# Two-legged robot that runs on water

**Who needs it, and why**
- A university laboratory that studies how basilisk lizards run on water. It builds its own test equipment, in a workshop with skilled staff.
- It needs a small, self-contained two-legged robot to learn whether this way of running can carry a machine.

**Use**
- Launched by hand, running, on calm fresh water in an indoor pool. It then runs freely and stays upright.
- If it stops or capsizes, it floats and its equipment stays dry.

**Targets**
- Volume: 10 a year.
- Mass, ready to run: 100 g.
- Body without legs and antenna: at most 120 mm long, 80 mm wide and 60 mm high. Width over the feet: at most 160 mm.
- Stride rate: 12 a second on each leg. At that rate the feet carry the robot's weight.
- Adjustable by radio during a run: the timing between the legs, the stride's place fore and aft, and the feet's angle.
- Foot angle: at least 55 degrees of adjustment, within 5 s.
- Running time: 5 minutes at 13 W on average.

**Must fit**
- Feet: flat discs 40 mm across, the size for which we hold force data. A slap reaches 4 N on one foot.
- Battery: 7.4 V lithium packs, charged outside the robot on our chargers.
- Radio: 2.4 GHz.

**Handling**
- It sees ahead with depth, from inside the closed body.
- It can be switched off without being opened.
- The battery is changed at the poolside with a screwdriver.

**Cost**
- EUR 3,000 a robot for material, bought parts and workshop hours.
- At most EUR 500 in all for tools that serve only this product.

**Design reasoning**

**What one slap must deliver**

Two feet at 12 strides a second make 24 slaps. At 100 g each must give 0.98 N / 24 = 0.041 N s, or 4 N for 10 ms. That slap on one foot is the main load case. The others are a capsized hull and a battery change.

**Decisions**

1. **A crank and rocker swing each leg.** A disc on a plain turning arm is simpler, but its sole turns right over every stride. Two servos a leg could draw any path, but must reverse 24 times a second. A four-bar linkage lets the motor run one way. The crank is 20 mm, the leg 60 from crank pin to knee and 43 on to the ankle, and the rocker 55.

2. **The rocker's pivot moves, to shift the stride.** It sits on a 30 mm arm that a servo turns from -30 to 85 degrees. The ground link is 62 mm with the arm level and 46 with it up. As 20 + 62 < 60 + 55 and 20 + 60 < 55 + 46, the crank always turns fully.
   - With the sole in line with the leg, the foot's centre is 57.5 mm from the crank pin. Square to the leg, the knee takes 4 × 57.5 / 60 = 3.8 N.
   - At a knee angle of 43 degrees, the tightest with the arm level, the rocker carries 3.8 / sin 43° = 5.6 N and the crank pin about 9 N.
   - The arm then needs 5.6 N × 30 mm = 0.17 N m; the servo peaks at 0.18. With the arm raised past about 30 degrees, the same slap could ask for more, up to about 0.22, so those settings are used only with tilted soles.

3. **Each leg has its own geared motor.** One motor for both would be lighter, but would fix the timing between the legs. I estimate 0.055 N m rms at each crank, still to be tested.
   - A 6000 KV motor gives 1.6 mN m an ampere, so direct drive would need 34 A. Three 10:32 stages give 32.8:1.
   - At 3 A and 86% efficiency that makes 3 × 1.6 × 32.8 × 0.86 = 135 mN m; 80 is the steady rating.
   - Twelve strides a second is 23,600 rpm at the motor: 3.9 V, plus 1.5 V across 0.5 ohm at 3 A. The 7.4 V pack covers it.
   - A slap asks for up to 9 N × 20 mm = 0.18 N m. Over 10 ms that is 0.14 J, of which the motor gives 0.10. The rotor, 1.6 g at about 6 mm radius and 2,470 rad/s, holds 0.18 J and supplies the rest.
   - The last wheel's teeth carry 0.18 N m / 4.8 mm = 38 N on a 3.4 mm face, about 120 MPa. Wheels are hard-anodised 7075, pinions hardened stainless steel.

4. **The drives set the width, and the feet set the overhang.** The two 25 mm motor pods lie end to end across the hull, which makes it 59 mm wide. A 20 mm foot radius and 1 mm of clearance put the leg 50.5 mm from the centre plane. The price is a crank shaft loaded 25 mm outside its ball bearing. With the gear's push, its 2.26 mm neck sees about 165 MPa; grade 2 titanium yields near 275 and doesn't rust.

5. **The hull is film on a thin frame.** A printed shell with 0.7 mm walls would weigh about 13 g over 190 cm² of skin; 0.3 mm polycarbonate film weighs 7, before its frame. Floor, transom and sides are cut flat. Only the bow curves both ways, and it needs one cheap forming plug. An injection mould would break the tooling limit. Clear film lets two cameras, 20 mm apart, look out from inside.

6. **A slow screw trims each ankle.** A servo there would put 6 g on the swinging leg. A 6 mm stepper gear motor with an M1.6 screw moves a rod 9.5 mm, whose cross pin runs in a slanting slot in the foot's bracket. This turns the sole through 66 degrees in 9.5 / 2.5 = 3.8 s. A slap makes 4 N × 14.5 mm = 58 N mm, up to 9.4 N along the rod; the screw locks itself and holds it unpowered.

7. **Water is stopped at the shafts and the lid.** O-rings seal crank shafts, servo shafts and ankle rods. The lid squeezes a foam gasket with eight screws. A membrane vent lets the hull breathe as it warms and cools. A film box, sealed to the floor, keeps bilge water from the battery, and a probe outside it warns of leaks.

8. **The electronics share one deck.** A 180 mAh pack holds 1.33 Wh. The power board hangs under the deck with a 7 A fuse and a switch worked by a magnet through the hull. Both motor controllers lie under the servos, both ankle drivers above them. Each ankle's four-core cable follows arm, rocker and leg, and crosses their joints in loose coils.

**Making ten a year**

- Laser-cut polycarbonate: floor, transom, sides and sole discs; lid, battery box and controller cases are also bent.
- Vacuum formed: bow.
- Printed PA12: frame, rim, carrier, pods, servo cradles, camera and radio housings, rockers and feet. Walls are mostly 0.7 to 0.8 mm.
- Milled nylon: bearing plates, servo mounts and ankle brackets; glass-filled for arms and leg bars. Each bearing plate gets all its bores in one set-up.
- Milled aluminium: cranks.
- Turned: shafts, pins, pillars, bushes and actuator parts. Gears are hobbed.
- Bought: motors, servos, ankle gear motors, ball bearings, cameras, battery, seals and screws.

**Putting it together**

1. Bond floor, transom and bow to the frame in a nest; it is limp until then. Fit battery box and battery.
2. Press each ball bearing onto its shaft by the inner ring. Build and try each drive before bonding it into its pod.
3. Build radio, pods, controllers, servos and power board onto the carrier, and lower it onto the box.
4. Bond on the rim, which is narrower inside than the chassis, then the sides, over shafts and servo noses.
5. Fit arms, cranks and legs, lay the ankle cables, close the lid and test for leaks. Each sole disc is bonded on after its foot's screws, which it hides.

For service the lid comes off. Sides and deck are bonded with a silicone that peels.

**Check against the brief**

- Mass, 100 g: missed. Hull 16, equipment 64 and legs 31 make about 111 g before leads. With walls already this thin I see no cheap cure: will the laboratory take 111 g plus leads?
- Body: met; 105 × 69 × 52 mm over bow, servo noses and screw heads. Over the feet: met, 141 mm.
- Feet, flat and 40 mm across: met. The printed feet are hollow between ribs, and left open they wouldn't be the flat discs of the force data. A disc of the 0.3 mm film closes each sole and makes it flat, for 0.5 g a foot. A slap's 4 N over 1,257 mm² is 3 kPa, which bows the film by less than 0.1 mm between ribs. Whether the force data holds for these feet is to be tested.
- A 4 N slap: gears, at 120 MPa of about 500, and crank shaft, at 165 of 275, stay below yield by calculation, with the limit on arm settings above. The stresses in ankle, leg and rocker aren't shown and have to be worked out; fatigue, the servo's thin margin and the ankle motor's thrust bearing, which takes the rod's 9.4 N, are to be tested.
- 12 strides a second: motor speed and voltage suffice; to be tested. How hot the motors get in the closed hull over five minutes is still to be calculated.
- Feet carry the weight: to be tested on a guide, missed running free. On a level guide I estimate 1.7 N of lift against 1.1 N. Running free, they probably carry about nine tenths while the stern trails. The stride must move aft until the feet's mean push passes through the centre of mass; how far has to be worked out, and the stern then no longer steadies the pitch.
- Upright free running: to be tested, and the main risk. The feet strike ahead of the centre of mass and there is no tail, so balance depends on the servos and the cranks' timing.
- Adjustment during a run: met for the legs' timing and the stride's place. Foot angle: 66 degrees in 3.8 s by calculation; during a run it is to be tested, as the gear motor moves only 2 N and a slap can push with 9.4. The processor, which reads each crank's angle, therefore steps it only while its foot is out of the water, as the stroke after a slap loads it too. The 55 degrees asked for, from 11 to 66, take 6.9 mm of travel or 2.8 s; within 5 s, the foot may then be in the water for at most 37 ms in every 83. Whether it leaves in time, and whether the motor can start at each stride against the swinging foot's inertia, must still be checked.
- Five minutes at 13 W: that takes 1.08 Wh, 81% of the pack's 1.33. Whether it gives so much at 1.8 A before it cuts off, and the average power, are to be tested.
- Floating: met; the hull encloses about 270 cm³. It lolls to one side at rest. Dryness: to be tested.
- Battery voltage, radio band and closed switch-off: met. Outside charging: the pack lifts out, but does its plug fit the laboratory's chargers? That must be asked. Depth vision through the curved bow: to be tested.
- Battery change: eight screws, then the pack slides aft and lifts through a hatch. Leads cross that hatch and must be moved aside, so the change at the poolside is to be tested.
- Cost: not costed, so neither limit is shown to be met. Before release, parts and hours must be added up against EUR 3,000, and plug, nest and cradle against EUR 500. Flat film, printing, bought motors and simple forms in place of moulds serve it.

Three more weak spots, left so to save mass, stay open: the hull won't bear a firm grip, the ankle has no overload spring and may break if dropped on a foot, and the feet pass the sides by only 1 mm. The first and last together endanger the fingers of whoever launches it with its legs running. A safe launch by hand is missed until a hand-held cradle keeps them out of the legs' reach. How it holds so weak a hull and lets it go has to be worked out; it counts toward the EUR 500 for tools. The ankle needs an overload spring, unless the laboratory agrees to go without, and the legs' play and flex must be added up against that 1 mm.

The model that follows has neither the stride's move aft nor the cradle yet. The robot isn't released until both are worked out and made, and the laboratory has accepted its mass and, unless a spring is added, its ankle.

design.py (build123d, millimetres) builds the pieces and their assembly, and ends with product, the parts list, where each made piece names the folder of its shop programs. Its other words: bodies: what moves as one, the first standing still; joins: how the copies of a body hold; joints: a tree, each at 0 in the pose drawn; loops: pins that close a linkage; couples: gears, screws, belts and cables; cables: drawn only; order: each copy with the way it comes from, and how far; show: about six seconds of the product at work; yearly: how many are made in a year; spec: the ratings, loads, sizes and flows of such a product; drives: what moves each axis; balances: it walks, flies, swims or balances. Part 1 of 3:

FILE: design.py
"""Two-legged a hull of film on a nylon frame, and two four-bar legs that slap disc feet on the water 12 times a second."""

from math import acos, asin, atan2, cos, degrees, dist, hypot, pi, radians, sin, sqrt, tan

from build123d import *


# Hull places are x aft of the bow's top, y to starboard and z above the bottom; an "out" is a distance from the centre plane.
LEFT, RIGHT = -1, 1
SIDES = (LEFT, RIGHT)
UP = (Align.CENTER, Align.CENTER, Align.MIN)
DOWN = (Align.CENTER, Align.CENTER, Align.MAX)
FLIP = Rot(X=180)

# Walls, fits and threads
FILM, SKIN, BOARD_T = 0.3, 0.7, 0.6  # polycarbonate film, printed nylon and circuit boards
FIT, GLUE_LINE, BOND, PLAY, SLIP, FLOAT = 0.2, 0.05, 0.02, 0.04, 0.05, 0.1  # whatever slips over a bought shaft, spline or boss is SLIP larger
PRESS, KNURL_PRESS, NYLON_PRESS, LEAD_IN, SMALL_LEAD_IN = 0.04, 0.1, 0.03, 0.3, 0.15  # a knurl bites by KNURL_PRESS, in glass-filled nylon by less
M16, M16_PITCH, M16_CLEAR, WAFER_D, WAFER_H = 1.6, 0.35, 1.8, 3, 0.6
TAP_D, TAP_PILOT, TAP_CLEAR, TAP_BOSS, TAP_HEAD_D, TAP_HEAD_H, TAP_SHORT, TAP_LONG = 1.4, 1.1, 1.7, 3.4, 2.7, 1.16, 4, 6  # thread-forming screws

# Hull: floor, transom, bow and sides are bonded to the frame and the rim
HULL_L, HULL_W, RIM_Z = 103, 59, 47.6
HULL_OUT = HULL_W / 2
WALL_IN = HULL_OUT - FILM
EDGE_T, RAIL_W, NOSE_BAR, BOW_LAP = 2, 1.2, 4.8, 0.8  # floor and transom are EDGE_T thick at their edges only
KEEL_X, BOW_R, NOSE, BOW_BULGE = 26, 45, 10.5, 9.4
TRANSOM_LEAN = 9
STERN_X = HULL_L - RIM_Z * tan(radians(TRANSOM_LEAN))
RIM_FOOT, RIM_X0, RIM_W, ARCH_R = RIM_Z - 1, 0.5, 1.6, 195
ARCH_Z = RIM_Z - sqrt(ARCH_R**2 - WALL_IN**2)

# Lid: its screws draw it down on inserts that stand proud of the rim, which squeezes the foam by 35%, and by a quarter or more between them.
# Its folded edges stiffen the sides; each end, which has no fold, has a screw in its middle
LID_T, GASKET_T, GASKET_GAP = 0.8, 1, 0.65
LID_R, LID_IN, LID_FOOT, LID_FOLD_R = ARCH_R + GASKET_GAP, HULL_OUT + FLOAT, 46.4, LID_T
PAD_D, PAD_FOOT, INSERT_D, INSERT_L, LID_SCREW_L = 5, 44, 2.5, 3, 3
INSERT_HOLE = INSERT_D + 2 * GLUE_LINE
SIDE_SCREWS = [(x, side * 26.6) for x in (4, 54, 97.5) for side in SIDES]
LID_SCREWS = SIDE_SCREWS + [(x, 0) for x in (3.2, 100)]

# Ways through the hull
ENTRY_AT, GROMMET_HOLE, GROMMET_LIP, GROMMET_SQUEEZE, GROMMET_GRIP, ANTENNA_BORE, ENTRY_BORE = (78, 42.7), 3, 0.6, 0.3, 0.15, 1.1, 0.6
BREATHER_AT, BREATHER_HOLE, BREATHER_D, BREATHER_T = (18, 10), 2, 7, 0.3  # under the lid; 20 K in half a minute leaves under 1 kPa in the hull

# Linkage
AXIS_Z = 34
CRANK_AT, SERVO_AT = (38, AXIS_Z), (70, AXIS_Z)
CRANK_L, COUPLER_L, ROCKER_L, SHANK_L, ARM_L = 20, 60, 55, 43, 30
LEG_OUT = 50.5
LINK_T, LINK_W = 3, 7.5
CRANK_ANGLE = {LEFT: -15, RIGHT: 165}
ARM_ANGLE = {LEFT: 5, RIGHT: -5}
SOLE_ANGLE = {LEFT: 47, RIGHT: 42}  # from the leg to the sole
ARM_RANGE = (-30, 85)

# Pivots
PIN_D, PIVOT_BUSH_D, PIVOT_BUSH_L, PIVOT_FLANGE_D, PIVOT_FLANGE_T = 3, 4, 2.3, 5.2, 0.4
CLIP_GROOVE, CLIP_D, CLIP_T, CLIP_PLAY, PIN_TAIL = 1.9, 4.5, 0.5, 0.05, 1  # DIN 6799 1.9
PIN_HEAD_D, PIN_HEAD_T, PIN_SEAT_D, PIN_SEAT_L = 4, 0.4, 3.2, 4.5  # a pin is bonded in its seat in the printed rocker

# Crank
SHAFT_D, THRUST_T, THRUST_BORE, SHAFT_HOLE = 3, 0.5, 3.1, 3.6
HUB_IN, CRANK_WEB_IN, CRANK_HUB_OUT, CRANK_BOSS_IN = HULL_OUT + FLOAT + THRUST_T, 38, 43, 37
CRANK_BOSS_D, CRANK_W = 5.5, 5
CRANK_BOSS_OUT = LEG_OUT - LINK_T / 2 - FLOAT - PIVOT_FLANGE_T
CROSS_PIN_D, CROSS_PIN_L, CROSS_PIN_OUT = 1, 5, CRANK_WEB_IN + LINK_T / 2  # ISO 2338 1x5

# Ankle cable: it is bedded along the links, and crosses their joints in loose coils
ANKLE_CABLE_D, GROOVE_W, GROOVE_DEPTH = 0.8, 1.2, 1
SPOOL_D, SPOOL_L, KNEE_COIL, PIVOT_COIL, ARM_COIL = 5.6, 2.8, 30, 37.5, 46

# Rocker: hollow from its aft edge, between slanting ribs
CHEEK_T, CHEEK_L, FORK_GAP = 2.9, 9.5, LINK_T + 2 * FLOAT
ROCKER_IN, ROCKER_T = LEG_OUT - FORK_GAP / 2 - CHEEK_T, CHEEK_T + FORK_GAP
FORK_DEPTH, FORK_SHUT = 5, 24  # the knee shuts to 25 degrees with the arm up
ROCKER_WALL, ROCKER_HOLLOW, ROCKER_RIBS, RIB_SLANT = 0.8, (20, 51), (26, 35.5, 45), 45
KNEE_PIN_L = ROCKER_T + CHEEK_T

# Leg bar: x runs from the crank pin to the knee, y forward
SHANK_W, NOTCH = 3.2, 3
ANKLE_Y = (SHANK_W - LINK_W) / 2
ANKLE_PIN_D, ANKLE_PIN_L, ANKLE_HOLE = 1.5, 6, 1.6  # DIN 1475 1.5x6
HOLLOW_DEPTH, HOLLOW_R, LEG_HOLLOW_X = 4.5, 8, (13, 47)  # a slot in the aft edge lightens it
SEATS, SEAT_H, SEAT_R = ((7, 12), (21, 26)), 1.4, 1.3  # the tube is bonded in two hollow pads of the shank, its cap against the notch

# Ankle actuator: lengths run down the leg
ACTUATOR_L, TUBE_D, CAP_L, ROD_D, ROD_OFFSET = 24.5, 7, 2.2, 2.5, 6.2
ROD_Y = ANKLE_Y + ROD_OFFSET
TUBE_L, TUBE_BORE, TUBE_LIP, TUBE_MOUTH = ACTUATOR_L - CAP_L, 6, 0.4, 4.5
CAP_END, CAP_HOLE, WIRE_ROOM, WIRE_ROOM_D = 0.4, 1, 0.6, 5.2
GUIDE_L, GUIDE_LAND, WIPER_D, WIPER_W, THIN_CORD = 2.4, 1.1, 3.75, 1, 0.8
ANKLE_MOTOR_D, ANKLE_MOTOR_L, LEAD_SCREW_L, STROKE = 5.95, 10.5, 11.5, 9.5
ROD_COLLAR_D, COLLAR_T, NUT_L, NUT_HOLE_L = TUBE_BORE - PLAY, 1, 11.8, 12.9
ROD_TIP, ROD_PIN_D, ROD_PIN_L = 1.2, 1, 6  # ISO 2338 1x6
GUIDE_TOP = NOTCH + ACTUATOR_L - GUIDE_L
ANKLE_MOTOR_FACE = NOTCH + CAP_END + WIRE_ROOM + ANKLE_MOTOR_L

# Ankle bracket and foot: x runs aft from the ankle pin, y up from the sole
SLOT_ANGLE, SLOT_FROM, SLOT_TO, SLOT_W = 38, 3.4, 14.5, 1.1
BRACKET_W, BRACKET_L, BRACKET_DROP, BRACKET_EYE, BRACKET_RIDGE, BRACKET_STEP = 6.4, 18.5, 6, 1.8, 16.5, 3.5
FOOT_D, FOOT_T, FOOT_AHEAD = 40, 3, 14.5
FOOT_SCREW_X, FOOT_SINK, FOOT_SINK_D, FOOT_RIBS = (0, 10), 1.4, 3.2, 8  # the foot is hollow between ribs, and a film closes it
ROD_REACH = ROD_OFFSET / tan(radians(SLOT_ANGLE))  # past the ankle pin, with the sole in line with the leg
ROD_L = SHANK_L + ROD_REACH - GUIDE_TOP + COLLAR_T

# Battery box and carrier
BOX_X0, BOX_X1, BOX_OUT, BOX_R = 26, 92, 24.2, 0.8
POD_D = 25
DECK_Z = AXIS_Z - POD_D / 2
BOX_TOP = DECK_Z - SKIN
BOX_MID, BOX_L = (BOX_X0 + BOX_X1) / 2, BOX_X1 - BOX_X0
PACK_L, PACK_W, PACK_H, PACK_X, PAD_T = 12.5, 37, 12, 33.5, 1  # forward, to bring the weight over the feet
POWER_Z, POWER_X0, POWER_X1, POWER_OUT = 16.6, 29.5, 51, 19.5  # the board hangs under the deck
POWER_HOLES = [(40.3, side * 10.5) for side in SIDES]
LIP_H, LIP_X, HATCH_X, HATCH_OUT = 2, (31, 63), (51.3, 64.2), 19.2  # the pack slides aft, and lifts out through the hatch
WINDOW_X, WINDOW_OUT, RIBBON_X, RIBBON_W = (27.2, 49.5), 7.8, 28, 12.5
PROBE = (1.6, 10, 4)

# Drive motor: the pod is the housing of a brushless motor and three spur stages, 32.8 to 1. In it x runs across, y up, and z is the out.
POD_BORE = POD_D - 2 * SKIN
PLATE_D = POD_BORE - 2 * GLUE_LINE
MODULE, PINION_TEETH, WHEEL_TEETH, SHIFT, PRESSURE_ANGLE, BACKLASH = 0.3, 10, 32, 0.4, 20, 0.05  # pinions are shifted out, and wheels in
CENTRES, MOTOR_DROP, LOBE_R = MODULE * (PINION_TEETH + WHEEL_TEETH) / 2, 4.2, 2.2
FIRST_ANGLE = 270 - degrees(acos(MOTOR_DROP / 2 / CENTRES))
SECOND_ANGLE, PILLAR_ANGLES, MOTOR_SCREW_ANGLES = FIRST_ANGLE - 60, (90, 285), (30, 210)
MOUNT_IN, MOUNT_OUT, PLATE_IN, FLANGE_IN = 12.7, 15, 24.6, WALL_IN - SKIN
WHEEL_W, OUTPUT_W, WHEEL_GAP = 1.8, 3.4, 0.4
FIRST_WHEEL_IN = MOUNT_OUT + 0.3
SECOND_WHEEL_IN = FIRST_WHEEL_IN + WHEEL_W + WHEEL_GAP
OUTPUT_IN = SECOND_WHEEL_IN + WHEEL_W + WHEEL_GAP + FLOAT
JOURNAL_D, JOURNAL_L, JOURNAL_DEPTH, WHEEL_BORE, PILLAR_D = 2, 2.2, 3, 2.3, 3
MOTOR_D, MOTOR_L, MOTOR_BASE_D, MOTOR_BASE_T, MOTOR_BOSS_D, MOTOR_BOSS_H, MOTOR_SHAFT_D, MOTOR_SHAFT_L = 14, 11, 13, 2, 4, 0.8, 1.5, 4.5  # size 1103
MOTOR_SCREW_R, MOTOR_SCREW_L, MOTOR_SINK_D, MOTOR_SINK = 4.5, 3, 3.2, 0.8
PINION_W = 2.1
BEARING_D, BEARING_W, INNER_RING_D, SEAT_GRIP = 6, 2.5, 4, 0.005  # MR63ZZ
CORD, SEAL_D, SEAL_GROOVE = 1, 4.75, 1.3  # squeezes the shaft's ring by a tenth
MAGNET_D, MAGNET_BORE, MAGNET_T, SENSOR, SENSOR_R = 6, 4, 1, (3, 3, 1.1), 5.4  # the turning field is about 15 mT at the sensor
KEY_W, KEY_H, KEY_STOP = 6.4, 1.8, 0.8  # the mount's upper lobe lies in a block of the pod, which clocks and stops it
VENT_X, VENT_W, VENT_OUT, POD_FOOT_X, POD_FOOT_OUT, POD_FOOT_H = 6.1, 3, (7, 24), 9.8, 21.5, 6.5  # the leads leave by the vents
POD_SCREWS = [(CRANK_AT[0] + way * POD_FOOT_X, side * POD_FOOT_OUT) for side in SIDES for way in (-1, 1)]

# Speed controllers and servos
CASE_X0, CASE_X1, CASE_W, CASE_H, CASE_FOLD_R = 64.5, 91, 23.9, 6, 0.3
CASE_MID, CASE_L, CASE_OUT = (CASE_X0 + CASE_X1) / 2, CASE_X1 - CASE_X0, BOX_OUT - CASE_W / 2
CRADLE_X1, CRADLE_H, CRADLE_IN = 95.5, 11.4, 9.5
CRADLE_Z, CASE_Z = AXIS_Z - CRADLE_H / 2, AXIS_Z + CRADLE_H / 2
PLUG_W, PLUG_H, BAY_PAD, BAY_WINDOW = 17.4, 2.8, 2, (21, 9, 16.5)  # the window's length, width and out, under the servo
TRIM_BOARD = (17, 20)  # in the aft end of an upper case
SERVO_L, SERVO_T, SERVO_H, SERVO_NOSE, SERVO_TOP = 20, 7, 16.6, 4, 27.1
SERVO_RIB_X, SERVO_LEAD_X, SERVO_LEAD_HOLE = (0, 13), 19.5, (4.4, 3.2)  # from the arm's axis
SPLINE_D, SPLINE_ROOT, SPLINE_TEETH, SPLINE_L, SPLINE_LEAD_IN, OUTPUT_STUB = 3.9, 3.5, 15, 2.8, 0.4, (3, 1.5)
SERVO_SHAFT_D, SERVO_SHAFT_IN, SERVO_SEAL_D, SERVO_SEAL_OUT, SERVO_SEAL_W = 5, SERVO_TOP + 0.2, 3.65, 31.9, 1.1  # squeezes its ring by 16%
ARM_W, ARM_IN, ARM_HUB_IN = 7, 37, 34.9
ARM_BOSS_OUT, NOSE_OUT = ROCKER_IN - FLOAT - PIVOT_FLANGE_T, ARM_HUB_IN - 0.3
SQUARE, SQUARE_CORNERS, SQUARE_R, SQUARE_L, HORN_SINK, HORN_SCREW_L = 3.2, 4.1, 0.5, 3.5, 0.7, 12

# Radio, cameras and antenna
RADIO_X0, RADIO_X1, RADIO_W, RADIO_Z0, RADIO_Z1 = 13, 25, 40, 18, 47
RADIO_MID = (RADIO_Z0 + RADIO_Z1) / 2
RADIO_BOARD_X, RADIO_BOARD, LUG_T, TONGUE_H = 21.7, (37.4, 26.4), 1.5, 1.8
RADIO_FEET, RADIO_HEADS = ([(side * 16, up) for side in SIDES] for up in (-8, 10.5))  # the lower screws also hold the radio to the carrier
RADIO_WINDOW = (27, 15)  # behind the cameras
CAMERA_SIDE, CAMERA_L, CAMERA_OUT, CAMERA_Z, BARREL_D, BARREL_L = 19.8, 6, 10, 37.1, 15.6, 4
LENS_D, LENS_RIM, LENS_HOLDER_D, LENS_L, CAMERA_BOARD, CAMERA_LEAD = 14, 1.5, 7, 8, 9.8, (3.3, 4)
ANTENNA_AT, ANTENNA_D, ANTENNA_L, FERRULE_D, FERRULE_L, FERRULE_HOLE = (18, -10), 1.5, 40, 2.4, 3, 2.8

# Sockets as x, y and the heading of the mouth. Those along the power board's aft edge are reached through the hatch.
POWER_SOCKETS = {"link": (34.6, 0, 180), "battery": (46.4, 0, 0), "probe": (47.8, 0, 0)}
for side in SIDES:
    POWER_SOCKETS |= {("drive", side): (47.2, side * 12.1, 0), ("trim", side): (47.8, side * 14.5, 0), ("servo", side): (47.8, side * 6.5, 0),
                      ("sensor", side): (CRANK_AT[0], side * 16.2, side * 90)}
CONTROLLER_SOCKET = (-8.4, 0, 180)
TRIM_SOCKETS = {"lead": (9.6, 4.6, 0), "ankle": (9.6, -4.6, 0)}
RADIO_SOCKETS = {"link": (0, 7, -90), LEFT: (CAMERA_OUT + CAMERA_LEAD[0], -1.5, 90), RIGHT: (-CAMERA_OUT - CAMERA_LEAD[0], -1.5, 90)}
RADIO_MODULE = (0, -4)


def polar(start, length, angle):
    return start[0] + length * cos(radians(angle)), start[1] + length * sin(radians(angle))


def heading(a, b):
    return degrees(atan2(b[1] - a[1], b[0] - a[0]))


def transom_x(z, depth=FILM):
    """So deep under the transom's outer face."""
    return STERN_X - depth / cos(radians(TRANSOM_LEAN)) + z * tan(radians(TRANSOM_LEAN))


def on_arch(x, y, lift=0):
    """Square to the lid, so far above the rim."""
    return Pos(x, 0, ARCH_Z) * Rot(X=-degrees(asin(y / ARCH_R))) * Pos(Z=ARCH_R + lift)


TRANSOM_FACE = Plane((transom_x(0), 0, 0), z_dir=(cos(radians(TRANSOM_LEAN)), 0, -sin(radians(TRANSOM_LEAN))))
BOW_CHORD = ((0, RIM_Z), (KEEL_X, EDGE_T))
BOW_CENTRE = polar(BOW_CHORD[0], BOW_R, heading(*BOW_CHORD) + degrees(acos(dist(*BOW_CHORD) / 2 / BOW_R)))
BOW_LEVELS = [EDGE_T + (RIM_Z - EDGE_T) * k / 9 for k in range(10)]

ORIGIN, MOTOR_AT = (0, 0), (0, -MOTOR_DROP)
FIRST_AT, SECOND_AT = (polar(ORIGIN, CENTRES, angle) for angle in (FIRST_ANGLE, SECOND_ANGLE))
PILLARS = [polar(ORIGIN, PLATE_D / 2 - LOBE_R - GLUE_LINE, angle) for angle in PILLAR_ANGLES]
MOTOR_SCREWS = [polar(ORIGIN, MOTOR_SCREW_R, angle) for angle in MOTOR_SCREW_ANGLES]
MOUNT_SCREWS = [polar(MOTOR_AT, MOTOR_SCREW_R, angle) for angle in MOTOR_SCREW_ANGLES]


def bow_arc(z, depth=0):
    """The bow's level section, depth under its outer face: straight at the rim, bulging more and more toward the floor."""
    run = sqrt(BOW_R**2 - (z - BOW_CENTRE[1]) ** 2)
    edge_x, edge_slope = BOW_CENTRE[0] - run, (z - BOW_CENTRE[1]) / run
    bulge_slope = BOW_BULGE / (RIM_Z - EDGE_T)
    bulge = bulge_slope * (RIM_Z - z)
    edge = edge_x + depth * hypot(1, edge_slope, 2 * bulge / WALL_IN)
    middle = edge_x - bulge + depth * hypot(1, edge_slope + bulge_slope)
    return (edge, -WALL_IN), (min(middle, edge - 0.01), 0), (edge, WALL_IN)


def spline_outline(slip=0):
    """The servo's 15-tooth spline, or its socket, which is so much wider across tips, roots and flanks."""
    pitch, wider = 360 / SPLINE_TEETH, degrees(slip / SPLINE_D) / 2
    tooth = ((SPLINE_ROOT, -0.42, -1), (SPLINE_D, -0.1, -1), (SPLINE_D, 0.1, 1), (SPLINE_ROOT, 0.42, 1))
    return [polar(ORIGIN, (d + slip) / 2, (k + share) * pitch + way * wider) for k in range(SPLINE_TEETH) for d, share, way in tooth]


# ---------------------------------------------------------------- hull


def floor_outline(nose, out, stern):
    """The floor's plan, with its round nose so much further aft."""
    with BuildSketch() as outline:
        with BuildLine():
            ThreePointArc((KEEL_X + nose, -out), (KEEL_X + nose - NOSE, 0), (KEEL_X + nose, out))
            Polyline((KEEL_X + nose, out), (stern, out), (stern, -out), (KEEL_X + nose, -out))
        make_face()
    return outline.sketch


def bow_shell(depth, thickness):
    with BuildPart() as shell:
        for z in BOW_LEVELS:
            outer, inner = bow_arc(z, depth), bow_arc(z, depth + thickness)
            with BuildSketch(Plane.XY.offset(z)):
                with BuildLine():
                    ThreePointArc(*outer)
                    Line(outer[2], inner[2])
                    ThreePointArc(*inner[::-1])
                    Line(inner[0], outer[0])
                make_face()
        loft()
    return shell.part


def make_floor():
    with BuildPart() as floor:
        extrude(floor_outline(0, WALL_IN, transom_x(0)), FILM)
    return floor.part


def make_transom():
    """x runs up the sheet from the inner face's foot, z through it toward the stern."""
    with BuildPart() as transom:
        Box(RIM_Z / cos(radians(TRANSOM_LEAN)), 2 * WALL_IN, FILM, align=(Align.MIN, Align.CENTER, Align.MIN))
    return transom.part


def make_side():
    """x runs aft and y up."""
    with BuildPart() as sheet:
        with BuildSketch():
            with BuildLine():
                RadiusArc(*BOW_CHORD, -BOW_R)
                Polyline(BOW_CHORD[1], (KEEL_X, 0), (STERN_X, 0), (HULL_L, RIM_Z), BOW_CHORD[0])
            make_face()
            for at, d in ((CRANK_AT, SHAFT_HOLE), (SERVO_AT, ARM_W + FIT), (ENTRY_AT, GROMMET_HOLE)):
                with Locations(at):
                    Circle(d / 2, mode=Mode.SUBTRACT)
        extrude(amount=FILM)
    return sheet.part


def make_bow():
    """Trimmed a little short of sides and floor: the bond on the frame fills the seams."""
    with BuildPart() as bow:
        add(bow_shell(0, FILM))
        with Locations((0, 0, EDGE_T + FLOAT)):
            Box(HULL_L, 2 * (WALL_IN - FLOAT), RIM_Z, align=UP, mode=Mode.INTERSECT)
    return bow.part


def make_frame():
    """The edges of floor and transom, and a rib behind each edge of the bow. It lies in a nest until the films, bonded along every rib, have made it stiff."""
    with BuildPart() as frame:
        add(bow_shell(FILM + FLOAT, RAIL_W))
        split(bisect_by=Plane.XY.offset(RIM_FOOT), keep=Keep.BOTTOM)
        with Locations((0, 0, EDGE_T + BOW_LAP)):
            Box(HULL_L, 2 * (WALL_IN - RAIL_W), RIM_Z, align=UP, mode=Mode.SUBTRACT)
        with BuildSketch(Plane.XY.offset(FILM)):
            add(floor_outline(0, WALL_IN, STERN_X + 1))
            add(floor_outline(NOSE_BAR, WALL_IN - RAIL_W, transom_x(FILM, FILM + RAIL_W)), mode=Mode.SUBTRACT)
        extrude(amount=EDGE_T - FILM)
        for side in SIDES:
            with BuildSketch(Plane.XZ.offset(side * (WALL_IN - RAIL_W / 2))):
                Polygon(*[(transom_x(z, depth), z) for z, depth in ((FILM, EDGE_T), (FILM, 0), (RIM_FOOT, 0), (RIM_FOOT, EDGE_T))], align=None)
            extrude(amount=RAIL_W / 2, both=True)
        split(bisect_by=TRANSOM_FACE, keep=Keep.BOTTOM)
        # the battery box's front corners are let into the nose
        with Locations((BOX_MID, 0)):
            Box(BOX_L + 2 * FLOAT, 2 * (BOX_OUT + FLOAT), BOX_TOP, align=UP, mode=Mode.SUBTRACT)
    return frame.part


def rim_outline():
    """In plan, with a pad for each of the lid's screws."""
    length = transom_x(RIM_Z) - RIM_X0
    with BuildSketch() as outline:
        with Locations((RIM_X0 + length / 2, 0)):
            Rectangle(length, 2 * WALL_IN)
            Rectangle(length - 2 * RIM_W, 2 * (WALL_IN - RIM_W), mode=Mode.SUBTRACT)
        with Locations(*LID_SCREWS):
            Circle(PAD_D / 2)
    return outline.sketch


def arch(radius):
    """Seen from ahead: all that lies under an arch about the lid's axis."""
    with BuildSketch(Plane.YZ) as section:
        with Locations(Pos(0, ARCH_Z) * Rot(Z=-90)):
            Circle(radius)
    return section.sketch


def make_rim():
    """It goes on after the chassis, which is wider than its opening."""
    with BuildPart() as rim:
        add(bow_shell(FILM + FLOAT, RAIL_W))
        split(bisect_by=Plane.XY.offset(RIM_FOOT), keep=Keep.TOP)
        extrude(Pos(Z=RIM_FOOT) * rim_outline(), RIM_Z - PAD_FOOT)
        with Locations(*[(x, y, PAD_FOOT) for x, y in SIDE_SCREWS]):
            Cylinder(PAD_D / 2, RIM_FOOT - PAD_FOOT, align=UP)
        extrude(arch(ARCH_R), HULL_L, both=True, mode=Mode.INTERSECT)
        split(bisect_by=TRANSOM_FACE, keep=Keep.BOTTOM)
        with Locations(*[on_arch(x, y, GASKET_GAP) for x, y in LID_SCREWS]):
            Hole(INSERT_HOLE / 2, INSERT_L)
    return rim.part


def make_gasket():
    """Extra soft closed-cell sheet, 20 kPa when squeezed, with an adhesive back."""
    with BuildPart() as gasket:
        extrude(Pos(Z=RIM_FOOT) * rim_outline(), RIM_Z - PAD_FOOT + GASKET_T)
        extrude(arch(LID_R), HULL_L, mode=Mode.INTERSECT)
        extrude(arch(LID_R - GASKET_T), HULL_L, mode=Mode.SUBTRACT)
        with Locations(*[on_arch(x, y, GASKET_GAP) for x, y in LID_SCREWS]):
            Hole(INSERT_D / 2, 2 * GASKET_T)
    return gasket.part


def make_lid():
    with BuildPart() as lid:
        for grown, mode in ((LID_T, Mode.ADD), (0, Mode.SUBTRACT)):
            with BuildSketch(Plane.YZ) as section:
                with Locations((0, LID_FOOT)):
                    Rectangle(2 * (LID_IN + grown), HULL_W, align=(Align.CENTER, Align.MIN))
                with Locations(Pos(0, ARCH_Z) * Rot(Z=-90)):
                    Circle(LID_R + grown, mode=Mode.INTERSECT)
                fillet(section.vertices().group_by(Axis.Y)[-1], LID_FOLD_R + grown)
            extrude(amount=HULL_L, mode=mode)
        for d, places in ((M16_CLEAR, LID_SCREWS), (GROMMET_HOLE, [ANTENNA_AT]), (BREATHER_HOLE, [BREATHER_AT])):
            with Locations(*[on_arch(x, y, GASKET_GAP) for x, y in places]):
                Cylinder(d / 2, 3 * LID_T, mode=Mode.SUBTRACT)
    return lid.part


# ---------------------------------------------------------------- equipment


def make_battery_box():
    """A band that carries the deck. Sealed to the floor all round, it keeps bilge water from the pack."""
    with BuildPart() as box:
        with BuildSketch(Plane.XY.offset(FILM)):
            with Locations((BOX_MID, 0)):
                RectangleRounded(BOX_L, 2 * BOX_OUT, BOX_R)
                RectangleRounded(BOX_L - 2 * FILM, 2 * (BOX_OUT - FILM), BOX_R - FILM, mode=Mode.SUBTRACT)
        extrude(amount=BOX_TOP - FILM)
    return box.part


def make_battery_pad():
    """With a tack on its upper face that lets go again."""
    with BuildPart() as pad:
        with BuildSketch():
            RectangleRounded(PACK_L - 2, PACK_W - 2, 1)
        extrude(amount=PAD_T)
    return pad.part


def make_carrier():
    """The battery box's cover, in one with the two lower controllers' cases; their boards close them from below."""
    bays, lip_out = [(CASE_MID, side * CASE_OUT) for side in SIDES], BOX_OUT - FILM - FLOAT - SKIN / 2
    bay_h, board_top, (window_l, window_w, window_out) = CRADLE_Z - BOX_TOP, POWER_Z + BOARD_T, BAY_WINDOW
    with BuildPart() as carrier:
        with BuildSketch(Plane.XY.offset(BOX_TOP)):
            with Locations((BOX_MID, 0)):
                RectangleRounded(BOX_L, 2 * BOX_OUT, BOX_R)
            # the hatch, a window for the flat cable, slots for the sensors' leads, and holes for the pods' screws
            for (front, back), out in ((HATCH_X, HATCH_OUT), (WINDOW_X, WINDOW_OUT)):
                with Locations(((front + back) / 2, 0)):
                    RectangleRounded(back - front, 2 * out, 0.5, mode=Mode.SUBTRACT)
            with Locations(*[(CRANK_AT[0], side * (POD_FOOT_OUT + 1.2 - WINDOW_OUT / 2)) for side in SIDES]):
                RectangleRounded(2 * VENT_X + VENT_W, WINDOW_OUT, 0.5, mode=Mode.SUBTRACT)
            with Locations(*POD_SCREWS):
                Circle(TAP_CLEAR / 2, mode=Mode.SUBTRACT)
        extrude(amount=SKIN)
        with Locations(*[(x, y, BOX_TOP) for x, y in bays]):
            Box(CASE_L, CASE_W, bay_h, align=UP)
            Box(CASE_L - 2 * SKIN, CASE_W - 2 * SKIN, bay_h - SKIN, align=UP, mode=Mode.SUBTRACT)
        # pads for the boards, ways for their plugs, and windows under the servos
        with Locations(*[(x, y, DECK_Z + BOARD_T) for x, y in bays]):
            with GridLocations(CASE_L - BAY_PAD, CASE_W - BAY_PAD, 2, 2):
                Box(BAY_PAD, BAY_PAD, BAY_PAD, align=UP)
            with Locations((-CASE_L / 2, 0)):
                Box(2 * SKIN, PLUG_W, PLUG_H, align=UP, mode=Mode.SUBTRACT)
        with Locations(*[(CASE_MID, side * window_out, CRADLE_Z) for side in SIDES]):
            Box(window_l, window_w, SKIN, align=DOWN, mode=Mode.SUBTRACT)
        # lips locate it in the box, and posts carry the power board
        with Locations(*[(sum(LIP_X) / 2, side * lip_out, BOX_TOP) for side in SIDES]):
            Box(LIP_X[1] - LIP_X[0], SKIN, LIP_H, align=DOWN)
        with Locations((BOX_X1 - FILM - FLOAT - SKIN / 2, 0, BOX_TOP)):
            Box(SKIN, BOX_OUT, LIP_H, align=DOWN)
        with Locations(*[(x, y, board_top) for x, y in POWER_HOLES]):
            Cylinder(TAP_BOSS / 2, BOX_TOP - board_top, align=UP)
            Hole(TAP_PILOT / 2)
        # two lugs hold the radio
        for y, up in RADIO_FEET:
            with Locations((RADIO_BOARD_X, y, BOX_TOP)):
                Box(BOX_X0 + BOX_R - RADIO_BOARD_X, TAP_BOSS, TONGUE_H, align=(Align.MIN, Align.CENTER, Align.MIN))
                Box(LUG_T, TAP_BOSS, RADIO_MID + up + TAP_BOSS / 2 - BOX_TOP, align=(Align.MIN, Align.CENTER, Align.MIN))
            with Locations(Plane.YZ.offset(RADIO_BOARD_X + LUG_T) * Pos(y, RADIO_MID + up)):
                Hole(TAP_CLEAR / 2, LUG_T)
    return carrier.part


def make_controller_case():
    """An upper controller's cover: a top with three flaps, open aft for the plugs."""
    fold = CASE_FOLD_R + FILM
    with BuildPart() as case:
        for plane, length, width in ((Plane.YZ.offset(fold / 2), CASE_W, CASE_L - fold), (Plane.XZ, CASE_L, CASE_W - 2 * fold)):
            with BuildSketch(plane):
                RectangleRounded(length, 2 * CASE_H, fold)
                RectangleRounded(length - 2 * FILM, 2 * (CASE_H - FILM), CASE_FOLD_R, mode=Mode.SUBTRACT)
                split(bisect_by=Plane.XZ, keep=Keep.BOTTOM)
                if plane == Plane.XZ:
                    split(bisect_by=Plane.YZ, keep=Keep.BOTTOM)
            extrude(amount=width / 2, both=True)
    return case.part


def make_servo_cradle():
    """The servo's closed block; the mount is its outer wall. z is the out, and x runs aft from the arm's axis."""
    length, depth = CRADLE_X1 - CASE_X0, FLANGE_IN - CRADLE_IN
    middle = CASE_X0 + length / 2 - SERVO_AT[0]
    with BuildPart() as cradle:
        with Locations((middle, 0, FLANGE_IN)):
            Box(length, CRADLE_H, depth, align=DOWN)
            Box(length - 2 * SKIN, CRADLE_H - 2 * SKIN, depth - SKIN, align=DOWN, mode=Mode.SUBTRACT)
        # the servo is bonded between ribs, on their floor; its lead leaves by a hole in the inner wall
        with Locations(*[(x, 0, CRADLE_IN) for x in SERVO_RIB_X]):
            Box(SKIN, CRADLE_H, SERVO_TOP - CRADLE_IN, align=UP)
        with Locations(*[(x, 0, SERVO_TOP - SERVO_H) for x in SERVO_RIB_X]):
            Box(SKIN, SERVO_T + 2 * FLOAT, SERVO_H, align=UP, mode=Mode.SUBTRACT)
        with Locations((SERVO_LEAD_X, 0, CRADLE_IN)):
            Box(*SERVO_LEAD_HOLE, SKIN, align=UP, mode=Mode.SUBTRACT)
    return cradle.part


def make_servo_mount():
    """Its nose is the bearing of the arm's shaft, which also centres it while it is bonded to the cradle."""
    with BuildPart() as mount:
        with Locations((CASE_X0 - SERVO_AT[0], 0, FLANGE_IN)):
            Box(CRADLE_X1 - CASE_X0, CRADLE_H, SKIN, align=(Align.MIN, Align.CENTER, Align.MIN))
        with Locations((0, 0, NOSE_OUT)):
            Cylinder(ARM_W / 2, NOSE_OUT - WALL_IN, align=DOWN)
            CounterSinkHole(SERVO_SHAFT_D / 2, SERVO_SHAFT_D / 2 + LEAD_IN, counter_sink_angle=90)
    return mount.part


SERVO_SHAFT_END = ARM_HUB_IN + SQUARE_L - FLOAT


def make_servo_shaft():
    """The horn screw runs through it, and draws the arm onto its shoulder and its socket onto the servo's spline. Its square is sealed in the arm with epoxy."""
    socket_l = SERVO_TOP + SPLINE_L - SERVO_SHAFT_IN
    with BuildPart() as shaft:
        with Locations((0, 0, ARM_HUB_IN)):
            Cylinder(SQUARE_CORNERS / 2, SERVO_SHAFT_END - ARM_HUB_IN, align=UP)
            chamfer(shaft.edges().sort_by(Axis.Z)[-1], LEAD_IN)
            Box(SQUARE, SQUARE, SQUARE_L, align=UP, mode=Mode.INTERSECT)
            Cylinder((SERVO_SHAFT_D - PLAY) / 2, ARM_HUB_IN - SERVO_SHAFT_IN, align=DOWN)
        chamfer(shaft.edges().filter_by(GeomType.CIRCLE).sort_by(Axis.Z)[0], SMALL_LEAD_IN)
        with BuildSketch(Plane.XY.offset(SERVO_SEAL_OUT)):
            Circle(SERVO_SHAFT_D / 2)
            Circle(SERVO_SEAL_D / 2, mode=Mode.SUBTRACT)
        extrude(amount=SERVO_SEAL_W / 2, both=True, mode=Mode.SUBTRACT)
        with Locations(Pos(Z=SERVO_SHAFT_IN) * FLIP):
            CounterBoreHole(M16_CLEAR / 2, (SPLINE_ROOT + SLIP) / 2, socket_l)
        with BuildSketch(Plane.XY.offset(SERVO_SHAFT_IN)):
            Polygon(*spline_outline(SLIP), align=None)
        extrude(amount=socket_l - SPLINE_LEAD_IN / 2, mode=Mode.SUBTRACT)
    return shaft.part


def make_radio_case():
    """x runs to starboard, y up and z aft from the front face. Its board closes it behind."""
    height, depth, boss_l = RADIO_Z1 - RADIO_Z0, RADIO_X1 - RADIO_X0, RADIO_BOARD_X - BOARD_T - RADIO_X0
    with BuildPart() as case:
        Box(RADIO_W, height, depth, align=UP)
        with Locations((0, 0, SKIN)):
            Box(RADIO_W - 2 * SKIN, height - 2 * SKIN, depth, align=UP, mode=Mode.SUBTRACT)
        # bosses for the board, a window for the cameras' leads, and the antenna's seat
        with Locations(*[(x, y, boss_l) for x, y in RADIO_FEET + RADIO_HEADS]):
            Cylinder(TAP_BOSS / 2, boss_l, align=DOWN)
            Hole(TAP_PILOT / 2, TAP_LONG)
        with BuildSketch():
            with Locations((0, CAMERA_Z - RADIO_MID)):
                RectangleRounded(*RADIO_WINDOW, 1)
        extrude(amount=SKIN, mode=Mode.SUBTRACT)
        with Locations(Plane((ANTENNA_AT[1], height / 2, ANTENNA_AT[0] - RADIO_X0), z_dir=(0, 1, 0))):
            Cylinder(FERRULE_HOLE / 2 + SKIN, FERRULE_L, align=DOWN)
            Hole(FERRULE_HOLE / 2, FERRULE_L)
    return case.part


def make_camera_housing():
    """z runs forward from the back; the lens's rim is bonded in the barrel."""
    with BuildPart() as housing:
        Box(CAMERA_SIDE, CAMERA_SIDE, CAMERA_L, align=UP)
        Box(CAMERA_SIDE - 2 * SKIN, CAMERA_SIDE - 2 * SKIN, CAMERA_L - SKIN, align=UP, mode=Mode.SUBTRACT)
        with Locations((0, 0, CAMERA_L)):
            Cylinder(BARREL_D / 2, BARREL_L, align=UP)
        Hole(LENS_D / 2 + FLOAT)
    return housing.part


def bare_board(length, width, holes=(), middle=ORIGIN):
    with BuildPart() as board:
        with BuildSketch():
            with Locations(middle):
                RectangleRounded(length, width, 1)
            for hole in holes:
                with Locations(hole):
                    Circle(TAP_CLEAR / 2, mode=Mode.SUBTRACT)
        extrude(amount=BOARD_T)
    return board.part


def make_power_board():
    return bare_board(POWER_X1 - POWER_X0, 2 * POWER_OUT, POWER_HOLES, ((POWER_X0 + POWER_X1) / 2, 0))


def make_radio_board():
    return bare_board(*RADIO_BOARD, RADIO_FEET + RADIO_HEADS)


def make_controller_board():
    return bare_board(CASE_L - 2 * (SKIN + FIT), CASE_W - 2 * (SKIN + FIT))


def make_trim_board():
    return bare_board(*TRIM_BOARD, middle=(CASE_L / 2 - FILM - TRIM_BOARD[0] / 2, 0))


# ---------------------------------------------------------------- crank drive: z is the out


def make_motor_pod():
    radius, bore = POD_D / 2, POD_BORE / 2
    with BuildPart() as pod:
        Cylinder(radius, WALL_IN, align=UP)
        # two feet, the key block, and vents
        with Locations(*[Plane.XZ.offset(radius) * Pos(way * POD_FOOT_X, POD_FOOT_OUT) for way in (-1, 1)]):
            Cylinder(TAP_BOSS / 2, POD_FOOT_H, align=DOWN)
            Hole(TAP_PILOT / 2, TAP_SHORT)
        Cylinder(bore, WALL_IN, align=UP, mode=Mode.SUBTRACT)
        with BuildSketch(Plane.XY.offset(MOUNT_IN - KEY_STOP)):
            Circle(bore)
            with Locations((0, bore)):
                Rectangle(KEY_W, 2 * KEY_H, mode=Mode.INTERSECT)
        extrude(amount=MOUNT_OUT - MOUNT_IN + KEY_STOP)
        with BuildSketch(Plane.XY.offset(MOUNT_IN)):
            add(lobed(MOUNT_LOBES, FLOAT))
            Circle(bore, mode=Mode.INTERSECT)
        extrude(amount=MOUNT_OUT - MOUNT_IN, mode=Mode.SUBTRACT)
        with BuildSketch(Plane.XZ):
            with Locations(*[(way * VENT_X, sum(VENT_OUT) / 2) for way in (-1, 1)]):
                SlotOverall(VENT_OUT[1] - VENT_OUT[0], VENT_W, rotation=90)
        extrude(amount=radius, mode=Mode.SUBTRACT)
    return pod.part


MOUNT_LOBES = [PILLARS[0], SECOND_AT, FIRST_AT, MOUNT_SCREWS[1], PILLARS[1], MOUNT_SCREWS[0]]
PLATE_LOBES = [PILLARS[0], SECOND_AT, FIRST_AT, PILLARS[1], (LOBE_R, 0)]


def lobed(centres, grown=0):
    """An outline drawn tight round a lobe at each centre."""
    with BuildSketch() as outline:
        Polygon(*centres, align=None)
        offset(amount=LOBE_R + grown)
    return outline.sketch


def make_motor_mount():
    """It centres the motor's boss, and is the inner bearing of all three shafts."""
    with BuildPart() as mount:
        extrude(Pos(Z=MOUNT_IN) * lobed(MOUNT_LOBES), MOUNT_OUT - MOUNT_IN)
        with Locations(Pos(Z=MOUNT_OUT)):
            with Locations(ORIGIN, FIRST_AT, SECOND_AT, *PILLARS):
                Hole(JOURNAL_D / 2)
            with Locations(MOTOR_AT):
                Hole((MOTOR_BOSS_D + SLIP) / 2)
            with Locations(*MOUNT_SCREWS):
                CounterBoreHole(M16_CLEAR / 2, MOTOR_SINK_D / 2, MOTOR_SINK)
    return mount.part


def make_gear_plate():
    """The pod's end face: it holds the crank shaft's ball bearing and seal, and is the layshafts' outer bearing."""
    with BuildPart() as plate:
        extrude(Pos(Z=PLATE_IN) * lobed(PLATE_LOBES), FLANGE_IN - PLATE_IN)
        with Locations((0, 0, FLANGE_IN)):
            Cylinder(PLATE_D / 2, SKIN, align=UP)
        with Locations((0, 0, PLATE_IN)):
            Cylinder((BEARING_D - PRESS / 2) / 2, BEARING_W, align=UP, mode=Mode.SUBTRACT)
            Cylinder(SEAL_D / 2, BEARING_W + SEAL_GROOVE, align=UP, mode=Mode.SUBTRACT)
            Cone(BEARING_D / 2 + LEAD_IN, BEARING_D / 2 - LEAD_IN, 2 * LEAD_IN, align=UP, mode=Mode.SUBTRACT)
            Hole((SHAFT_D + FIT) / 2)
            with Locations(FIRST_AT, SECOND_AT, *PILLARS):
                Cylinder(JOURNAL_D / 2, JOURNAL_DEPTH, align=UP, mode=Mode.SUBTRACT)
    return plate.part


def turned(corners):
    """A shaft from its corners, each a diameter and a z."""
    with BuildPart() as shaft:
        with BuildSketch(Plane.XZ):
            Polygon((0, corners[0][1]), *[(d / 2, z) for d, z in corners], (0, corners[-1][1]), align=None)
        revolve(axis=Axis.Z)
    return shaft.part


def stub(d, shoulder, way):
    """The corners of a journal or spigot, from its tip to its shoulder."""
    tip = shoulder + way * JOURNAL_L
    return [(d - 2 * SMALL_LEAD_IN, tip), (d, tip - way * SMALL_LEAD_IN), (d, shoulder)]


def knurled_seat(bore, start, length):
    """The corners of a wheel's seat, with a lead-in from the shank that pilots the wheel."""
    return [(bore - PLAY, start), (bore + KNURL_PRESS, start + SMALL_LEAD_IN), (bore + KNURL_PRESS, start + length)]


PILLAR = [*stub(JOURNAL_D + PRESS, MOUNT_OUT, -1), (PILLAR_D, MOUNT_OUT), (PILLAR_D, PLATE_IN), *stub(JOURNAL_D + PRESS, PLATE_IN, 1)[::-1]]
NECK_D = WHEEL_BORE - PLAY
INNER_END = [*stub(JOURNAL_D - PLAY, MOUNT_OUT + FLOAT, -1), (NECK_D, MOUNT_OUT + FLOAT)]
OUTER_END = [(NECK_D, PLATE_IN - FLOAT), *stub(JOURNAL_D - PLAY, PLATE_IN - FLOAT, 1)[::-1]]
# Each layshaft's wheel, and the end of its pinion
FIRST_STAGE, SECOND_STAGE = (FIRST_WHEEL_IN, SECOND_WHEEL_IN + WHEEL_W + FLOAT), (SECOND_WHEEL_IN, OUTPUT_IN + OUTPUT_W + FLOAT)
COLLAR_D, COLLAR_IN = MAGNET_BORE - PLAY, OUTPUT_IN + OUTPUT_W
CRANK_SHAFT = [*INNER_END, (NECK_D, OUTPUT_IN - LEAD_IN), *knurled_seat(SHAFT_D, OUTPUT_IN, OUTPUT_W), (COLLAR_D, COLLAR_IN), (COLLAR_D, PLATE_IN),
               (SHAFT_D + SEAT_GRIP, PLATE_IN), (SHAFT_D + SEAT_GRIP, PLATE_IN + BEARING_W - LEAD_IN), (SHAFT_D - BOND, PLATE_IN + BEARING_W),
               (SHAFT_D - BOND, CRANK_HUB_OUT - LEAD_IN), (SHAFT_D - BOND - 2 * LEAD_IN, CRANK_HUB_OUT)]


def tip_d(teeth, shift):
    return MODULE * (teeth + 2 + 2 * shift)


def gear_outline(teeth, shift, backlash=0):
    """Involute teeth, the first on the x axis."""
    angle, pitch_r, tip_r = radians(PRESSURE_ANGLE), MODULE * teeth / 2, tip_d(teeth, shift) / 2
    base_r, root_r, pitch = pitch_r * cos(angle), tip_r - 2.25 * MODULE, 360 / teeth
    thickness = MODULE * (pi / 2 + 2 * shift * tan(angle)) - backlash

    def half(radius):
        roll = acos(min(1, base_r / radius))
        return degrees(thickness / 2 / pitch_r + tan(angle) - angle - tan(roll) + roll)

    with BuildSketch() as outline:
        with BuildLine():
            for k in range(teeth):
                rising, falling = ([polar(ORIGIN, r, k * pitch + way * half(r)) for r in (root_r, base_r, (base_r + tip_r) / 2, tip_r)] for way in (-1, 1))
                for flank in (rising, falling):
                    Line(*flank[:2])
                    ThreePointArc(*flank[1:])
                Line(rising[3], falling[3])
                Line(falling[0], polar(ORIGIN, root_r, (k + 1) * pitch - half(root_r)))
        make_face()
    return outline.sketch


def gear(teeth, shift, backlash, width, bore):
    with BuildPart() as wheel:
        extrude(gear_outline(teeth, shift, backlash), width, dir=(0, 0, 1))
        with Locations((0, 0, width)):
            Hole(bore / 2)
    return wheel.part


def make_motor_pinion():
    return gear(PINION_TEETH, SHIFT, 0, PINION_W, MOTOR_SHAFT_D - SLIP)


def make_layshaft_wheel():
    return gear(WHEEL_TEETH, -SHIFT, BACKLASH, WHEEL_W, WHEEL_BORE)


def make_output_wheel():
    return gear(WHEEL_TEETH, -SHIFT, BACKLASH, OUTPUT_W, SHAFT_D)


def layshaft(wheel_in, pinion_out):
    """The pinion is cut on the shaft, and is the shoulder of the wheel's knurled seat."""
    with BuildPart() as shaft:
        add(turned([*INNER_END, *knurled_seat(WHEEL_BORE, wheel_in, WHEEL_W), (NECK_D, wheel_in + WHEEL_W), *OUTER_END]))
        extrude(Pos(Z=wheel_in + WHEEL_W) * gear_outline(PINION_TEETH, SHIFT), pinion_out - wheel_in - WHEEL_W, dir=(0, 0, 1))
    return shaft.part


def make_first_layshaft():
    return layshaft(*FIRST_STAGE)


def make_second_layshaft():
    return layshaft(*SECOND_STAGE)


def make_pillar():
    return turned(PILLAR)


def make_crank_shaft():
    """Its collar stops the output wheel and the bearing, and carries the ring magnet."""
    with BuildPart() as shaft:
        add(turned(CRANK_SHAFT))
        with Locations(Plane.XZ * Pos(0, CROSS_PIN_OUT)):
            Hole((CROSS_PIN_D + SLIP) / 2)
    return shaft.part


def make_thrust_washer():
    with BuildPart() as washer:
        Cylinder(CRANK_BOSS_D / 2, THRUST_T, align=UP)
        Hole(THRUST_BORE / 2)
    return washer.part


# ---------------------------------------------------------------- legs


def make_crank():
    """z is the out."""
    with BuildPart() as crank:
        with Locations((CRANK_L / 2, 0, CRANK_WEB_IN)):
            Box(CRANK_L, CRANK_W, LINK_T, align=UP)
        for x, foot, top, bore in ((0, HUB_IN, CRANK_HUB_OUT, SHAFT_D), (CRANK_L, CRANK_BOSS_IN, CRANK_BOSS_OUT, PIVOT_BUSH_D)):
            with Locations((x, 0, foot)):
                Cylinder(CRANK_BOSS_D / 2, top - foot, align=UP)
            with Locations(Pos(x, 0, top), Pos(x, 0, foot) * FLIP):
                CounterSinkHole(bore / 2, bore / 2 + LEAD_IN, counter_sink_angle=90)
        with Locations(Plane.XZ * Pos(0, CROSS_PIN_OUT)):
            Hole((CROSS_PIN_D + SLIP) / 2)
    return crank.part


def make_servo_arm():
    """z is the out."""
    with BuildPart() as arm:
        with BuildSketch(Plane.XY.offset(ARM_IN)):
            SlotCenterPoint((ARM_L / 2, 0), (ARM_L, 0), ARM_W)
        extrude(amount=LINK_T)
        with Locations((0, 0, ARM_HUB_IN)):
            Cylinder(ARM_W / 2, ARM_IN - ARM_HUB_IN, align=UP)
        with Locations((ARM_L, 0, ARM_IN)):
            Cylinder(ARM_W / 2, ARM_BOSS_OUT - ARM_IN, align=UP)
        with Locations(Pos(ARM_L, 0, ARM_BOSS_OUT), Pos(ARM_L, 0, ARM_IN) * FLIP):
            CounterSinkHole(PIVOT_BUSH_D / 2, PIVOT_BUSH_D / 2 + LEAD_IN, counter_sink_angle=90)
        # the socket of the shaft's square, and the horn screw's seat
        with BuildSketch(Plane.XY.offset(ARM_HUB_IN)):
            RectangleRounded(SQUARE + PLAY, SQUARE + PLAY, SQUARE_R)
        extrude(amount=SQUARE_L, mode=Mode.SUBTRACT)
        with Locations((0, 0, ARM_IN + LINK_T)):
            CounterBoreHole(M16_CLEAR / 2, (WAFER_D + FIT) / 2, HORN_SINK)
    return arm.part


def make_pivot_bush():
    """The flange stands on z = 0, the body goes down into its seat; the bore is reamed again once it is pressed in."""
    with BuildPart() as bush:
        Cylinder(PIVOT_FLANGE_D / 2, PIVOT_FLANGE_T, align=UP)
        Cylinder((PIVOT_BUSH_D + PRESS) / 2, PIVOT_BUSH_L, align=DOWN)
        chamfer(bush.edges().filter_by(GeomType.CIRCLE).sort_by(Axis.Z)[0], LEAD_IN)
        Hole(PIN_D / 2)
    return bush.part

def leg_outline():
    shank_front, last_seat = ANKLE_Y + SHANK_W / 2, -SEATS[1][1]
    with BuildSketch() as outline:
        with BuildLine():
            Polyline((-SHANK_L, shank_front), (last_seat, shank_front), (last_seat, shank_front + SEAT_H), (-NOTCH, shank_front + SEAT_H),
                     (-NOTCH, LINK_W / 2), (COUPLER_L, LINK_W / 2))
            ThreePointArc((COUPLER_L, LINK_W / 2), (COUPLER_L + LINK_W / 2, 0), (COUPLER_L, -LINK_W / 2))
            Line((COUPLER_L, -LINK_W / 2), (-SHANK_L, -LINK_W / 2))
            ThreePointArc((-SHANK_L, -LINK_W / 2), (-SHANK_L - SHANK_W / 2, ANKLE_Y), (-SHANK_L, shank_front))
        make_face()
        fillet(outline.vertices().sort_by_distance((last_seat, shank_front))[0], SEAT_R)
        for start, end in ((NOTCH, SEATS[0][0]), (SEATS[0][1], SEATS[1][0])):
            with Locations((-(start + end) / 2, shank_front)):
                RectangleRounded(end - start, 2 * SEAT_H + FLOAT, SEAT_R, align=(Align.CENTER, Align.MIN), mode=Mode.SUBTRACT)
    return outline.sketch


def make_leg_bar():
    ankle, knee = (-SHANK_L, ANKLE_Y), (COUPLER_L, 0)
    with BuildPart() as leg:
        extrude(leg_outline(), LINK_T / 2, both=True)
        for at, d in ((ORIGIN, PIN_D), (knee, PIN_D), (ankle, ANKLE_PIN_D)):
            with Locations(Pos(*at, LINK_T / 2), Pos(*at, -LINK_T / 2) * FLIP):
                CounterSinkHole(d / 2, d / 2 + LEAD_IN, counter_sink_angle=90)
        # both ends are bevelled, to enter their forks
        for at, radius, start in ((knee, LINK_W / 2, -90), (ankle, SHANK_W / 2, 90)):
            with BuildSketch(Plane((*at, 0), polar(ORIGIN, 1, start), polar(ORIGIN, 1, start - 90))):
                Polygon((radius - LEAD_IN, LINK_T / 2), (radius + LEAD_IN, LINK_T / 2 - 2 * LEAD_IN), (radius + LEAD_IN, LINK_T / 2), align=None)
                mirror(about=Plane.XZ)
            revolve(axis=Axis((*at, 0), (0, 0, 1)), revolution_arc=180, mode=Mode.SUBTRACT)
        # the tube's seats, the cable's groove in the front edge, and the hollow, whose ends a disc cutter leaves round
        with Locations(Plane.YZ.offset(-SEATS[1][1] - SEAT_R) * Pos(ROD_Y, 0)):
            Cylinder(TUBE_D / 2 + BOND, SEATS[1][1] - SEATS[0][0] + 2 * SEAT_R, align=UP, mode=Mode.SUBTRACT)
        with Locations(((COUPLER_L + LINK_W - NOTCH) / 2, LINK_W / 2)):
            Box(COUPLER_L + LINK_W + NOTCH, 2 * GROOVE_DEPTH, GROOVE_W, mode=Mode.SUBTRACT)
        with BuildSketch():
            with Locations((sum(LEG_HOLLOW_X) / 2, HOLLOW_DEPTH - LINK_W / 2 - HOLLOW_R)):
                SlotCenterToCenter(LEG_HOLLOW_X[1] - LEG_HOLLOW_X[0], 2 * HOLLOW_R)
        extrude(amount=GROOVE_W / 2, both=True, mode=Mode.SUBTRACT)
    return leg.part


def make_left_rocker():
    """x runs from the knee to the pivot, y aft and z out from the inner face."""
    start, end = ROCKER_HOLLOW
    with BuildPart() as rocker:
        with BuildSketch():
            SlotCenterPoint((ROCKER_L / 2, 0), (ROCKER_L, 0), LINK_W)
        extrude(amount=ROCKER_T)
        with BuildSketch(Plane.XY.offset(ROCKER_T)):
            SlotCenterPoint((CHEEK_L / 2, 0), (CHEEK_L, 0), LINK_W)
        extrude(amount=CHEEK_T)
        with BuildSketch(Plane.XY.offset(CHEEK_T)):
            Rectangle(2 * FORK_DEPTH, 2 * LINK_W)
            Rectangle(ROCKER_L, LINK_W + 2 * FIT, rotation=-FORK_SHUT, align=(Align.MIN, Align.CENTER))
        extrude(amount=FORK_GAP, mode=Mode.SUBTRACT)
        # the cable's spool, the pins' seats and the hollow
        Cylinder(SPOOL_D / 2, SPOOL_L, align=DOWN)
        with Locations((0, 0, KNEE_PIN_L)):
            Hole(PIN_SEAT_D / 2, 2 * KNEE_PIN_L)
        with Locations(Pos(ROCKER_L, 0) * FLIP):
            CounterSinkHole(PIN_SEAT_D / 2, PIN_SEAT_D / 2 + LEAD_IN, PIN_SEAT_L, counter_sink_angle=90)
        with BuildSketch(Plane.XY.offset(ROCKER_WALL)):
            with Locations((start, ROCKER_WALL - LINK_W / 2)):
                Rectangle(end - start, LINK_W, align=Align.MIN)
            with Locations(*[Pos(x, -GROOVE_DEPTH) * Rot(Z=(-1) ** k * RIB_SLANT) for k, x in enumerate(ROCKER_RIBS)]):
                Rectangle(SKIN, LINK_W + GROOVE_DEPTH, mode=Mode.SUBTRACT)
        extrude(amount=ROCKER_T - 2 * ROCKER_WALL, mode=Mode.SUBTRACT)
        with Locations((FORK_DEPTH, ROCKER_WALL - LINK_W / 2, ROCKER_WALL)):
            Box(start - FORK_DEPTH, LINK_W, CHEEK_T - 2 * ROCKER_WALL, align=Align.MIN, mode=Mode.SUBTRACT)
    return rocker.part


def make_right_rocker():
    with BuildPart() as rocker:
        add(make_left_rocker())
        mirror(about=Plane.XZ, mode=Mode.REPLACE)
    return rocker.part


def make_ankle_bracket():
    ridge = 180 - SLOT_ANGLE
    shoulder = polar(ORIGIN, BRACKET_EYE, ridge - 90)
    with BuildPart() as bracket:
        with BuildSketch() as outline:
            with BuildLine():
                Polyline(shoulder, polar(shoulder, BRACKET_RIDGE, ridge), (-BRACKET_L, BRACKET_STEP - BRACKET_DROP),
                         (-BRACKET_L, -BRACKET_DROP), (BRACKET_EYE, -BRACKET_DROP), (BRACKET_EYE, 0))
                RadiusArc((BRACKET_EYE, 0), shoulder, -BRACKET_EYE)
            make_face()
            fillet(outline.vertices().sort_by(Axis.Y)[-1], 1)
            Circle(ANKLE_HOLE / 2, mode=Mode.SUBTRACT)
            with Locations(polar(ORIGIN, (SLOT_FROM + SLOT_TO) / 2, ridge)):
                SlotCenterToCenter(SLOT_TO - SLOT_FROM, SLOT_W, rotation=ridge, mode=Mode.SUBTRACT)
        extrude(amount=BRACKET_W / 2, both=True)
        with Locations((0, BRACKET_STEP - BRACKET_DROP)):
            Box(3 * BRACKET_L, BRACKET_L, FORK_GAP, align=(Align.CENTER, Align.MIN, Align.CENTER), mode=Mode.SUBTRACT)
        with Locations(*[Plane.XZ.offset(BRACKET_DROP) * Pos(x - FOOT_AHEAD, 0) for x in FOOT_SCREW_X]):
            Hole(TAP_PILOT / 2, BRACKET_STEP)
    return bracket.part


def make_foot():
    """The sole lies on z = 0, facing up."""
    with BuildPart() as foot:
        Cylinder(FOOT_D / 2, FOOT_T, align=DOWN)
        with BuildSketch():
            Circle(FOOT_D / 2 - SKIN)
            with PolarLocations(FOOT_D / 4, FOOT_RIBS):
                Rectangle(FOOT_D / 2, SKIN, mode=Mode.SUBTRACT)
            with Locations(*[(x, 0) for x in FOOT_SCREW_X]):
                Circle(FOOT_SINK_D / 2 + ROCKER_WALL, mode=Mode.SUBTRACT)
        extrude(amount=SKIN - FOOT_T, mode=Mode.SUBTRACT)
        with Locations(*[(x, 0) for x in FOOT_SCREW_X]):
            CounterBoreHole(TAP_CLEAR / 2, FOOT_SINK_D / 2, FOOT_SINK)
    return foot.part


def make_sole():
    """The film that makes the foot flat. It hides the foot's screws, and is bonded on after them."""
    with BuildPart() as sole:
        Cylinder(FOOT_D / 2, FILM, align=UP)
    return sole.part


JOURNAL = PIN_D - PLAY
CRANK_JOURNAL = CRANK_BOSS_OUT - CRANK_BOSS_IN + 2 * PIVOT_FLANGE_T + FLOAT
ROCKER_JOURNAL = ARM_BOSS_OUT - ARM_IN + 2 * PIVOT_FLANGE_T + FLOAT


def journal_profile(length):
    """From a pin's tip up to z = 0: the groove of its E-clip, and the journal."""
    groove_end = length + CLIP_T + CLIP_PLAY
    tip = groove_end + PIN_TAIL
    return [(JOURNAL - 2 * LEAD_IN, -tip), (JOURNAL, LEAD_IN - tip), (JOURNAL, -groove_end), (CLIP_GROOVE, -groove_end), (CLIP_GROOVE, -length),
            (JOURNAL, -length), (JOURNAL, 0)]


CRANK_PIN_SEAT = [(PIN_D + NYLON_PRESS, LEAD_IN), (PIN_D + NYLON_PRESS, LINK_T), (PIN_HEAD_D, LINK_T), (PIN_HEAD_D, LINK_T + PIN_HEAD_T)]


def make_crank_pin():
    """Its seat is knurled."""
    return turned([*journal_profile(CRANK_JOURNAL), *CRANK_PIN_SEAT])


def make_rocker_pin():
    return turned([*journal_profile(ROCKER_JOURNAL)[:-1], (JOURNAL, PIN_SEAT_L - LEAD_IN), (JOURNAL - 2 * LEAD_IN, PIN_SEAT_L)])


def make_knee_pin():
    return dowel(JOURNAL, KNEE_PIN_L)
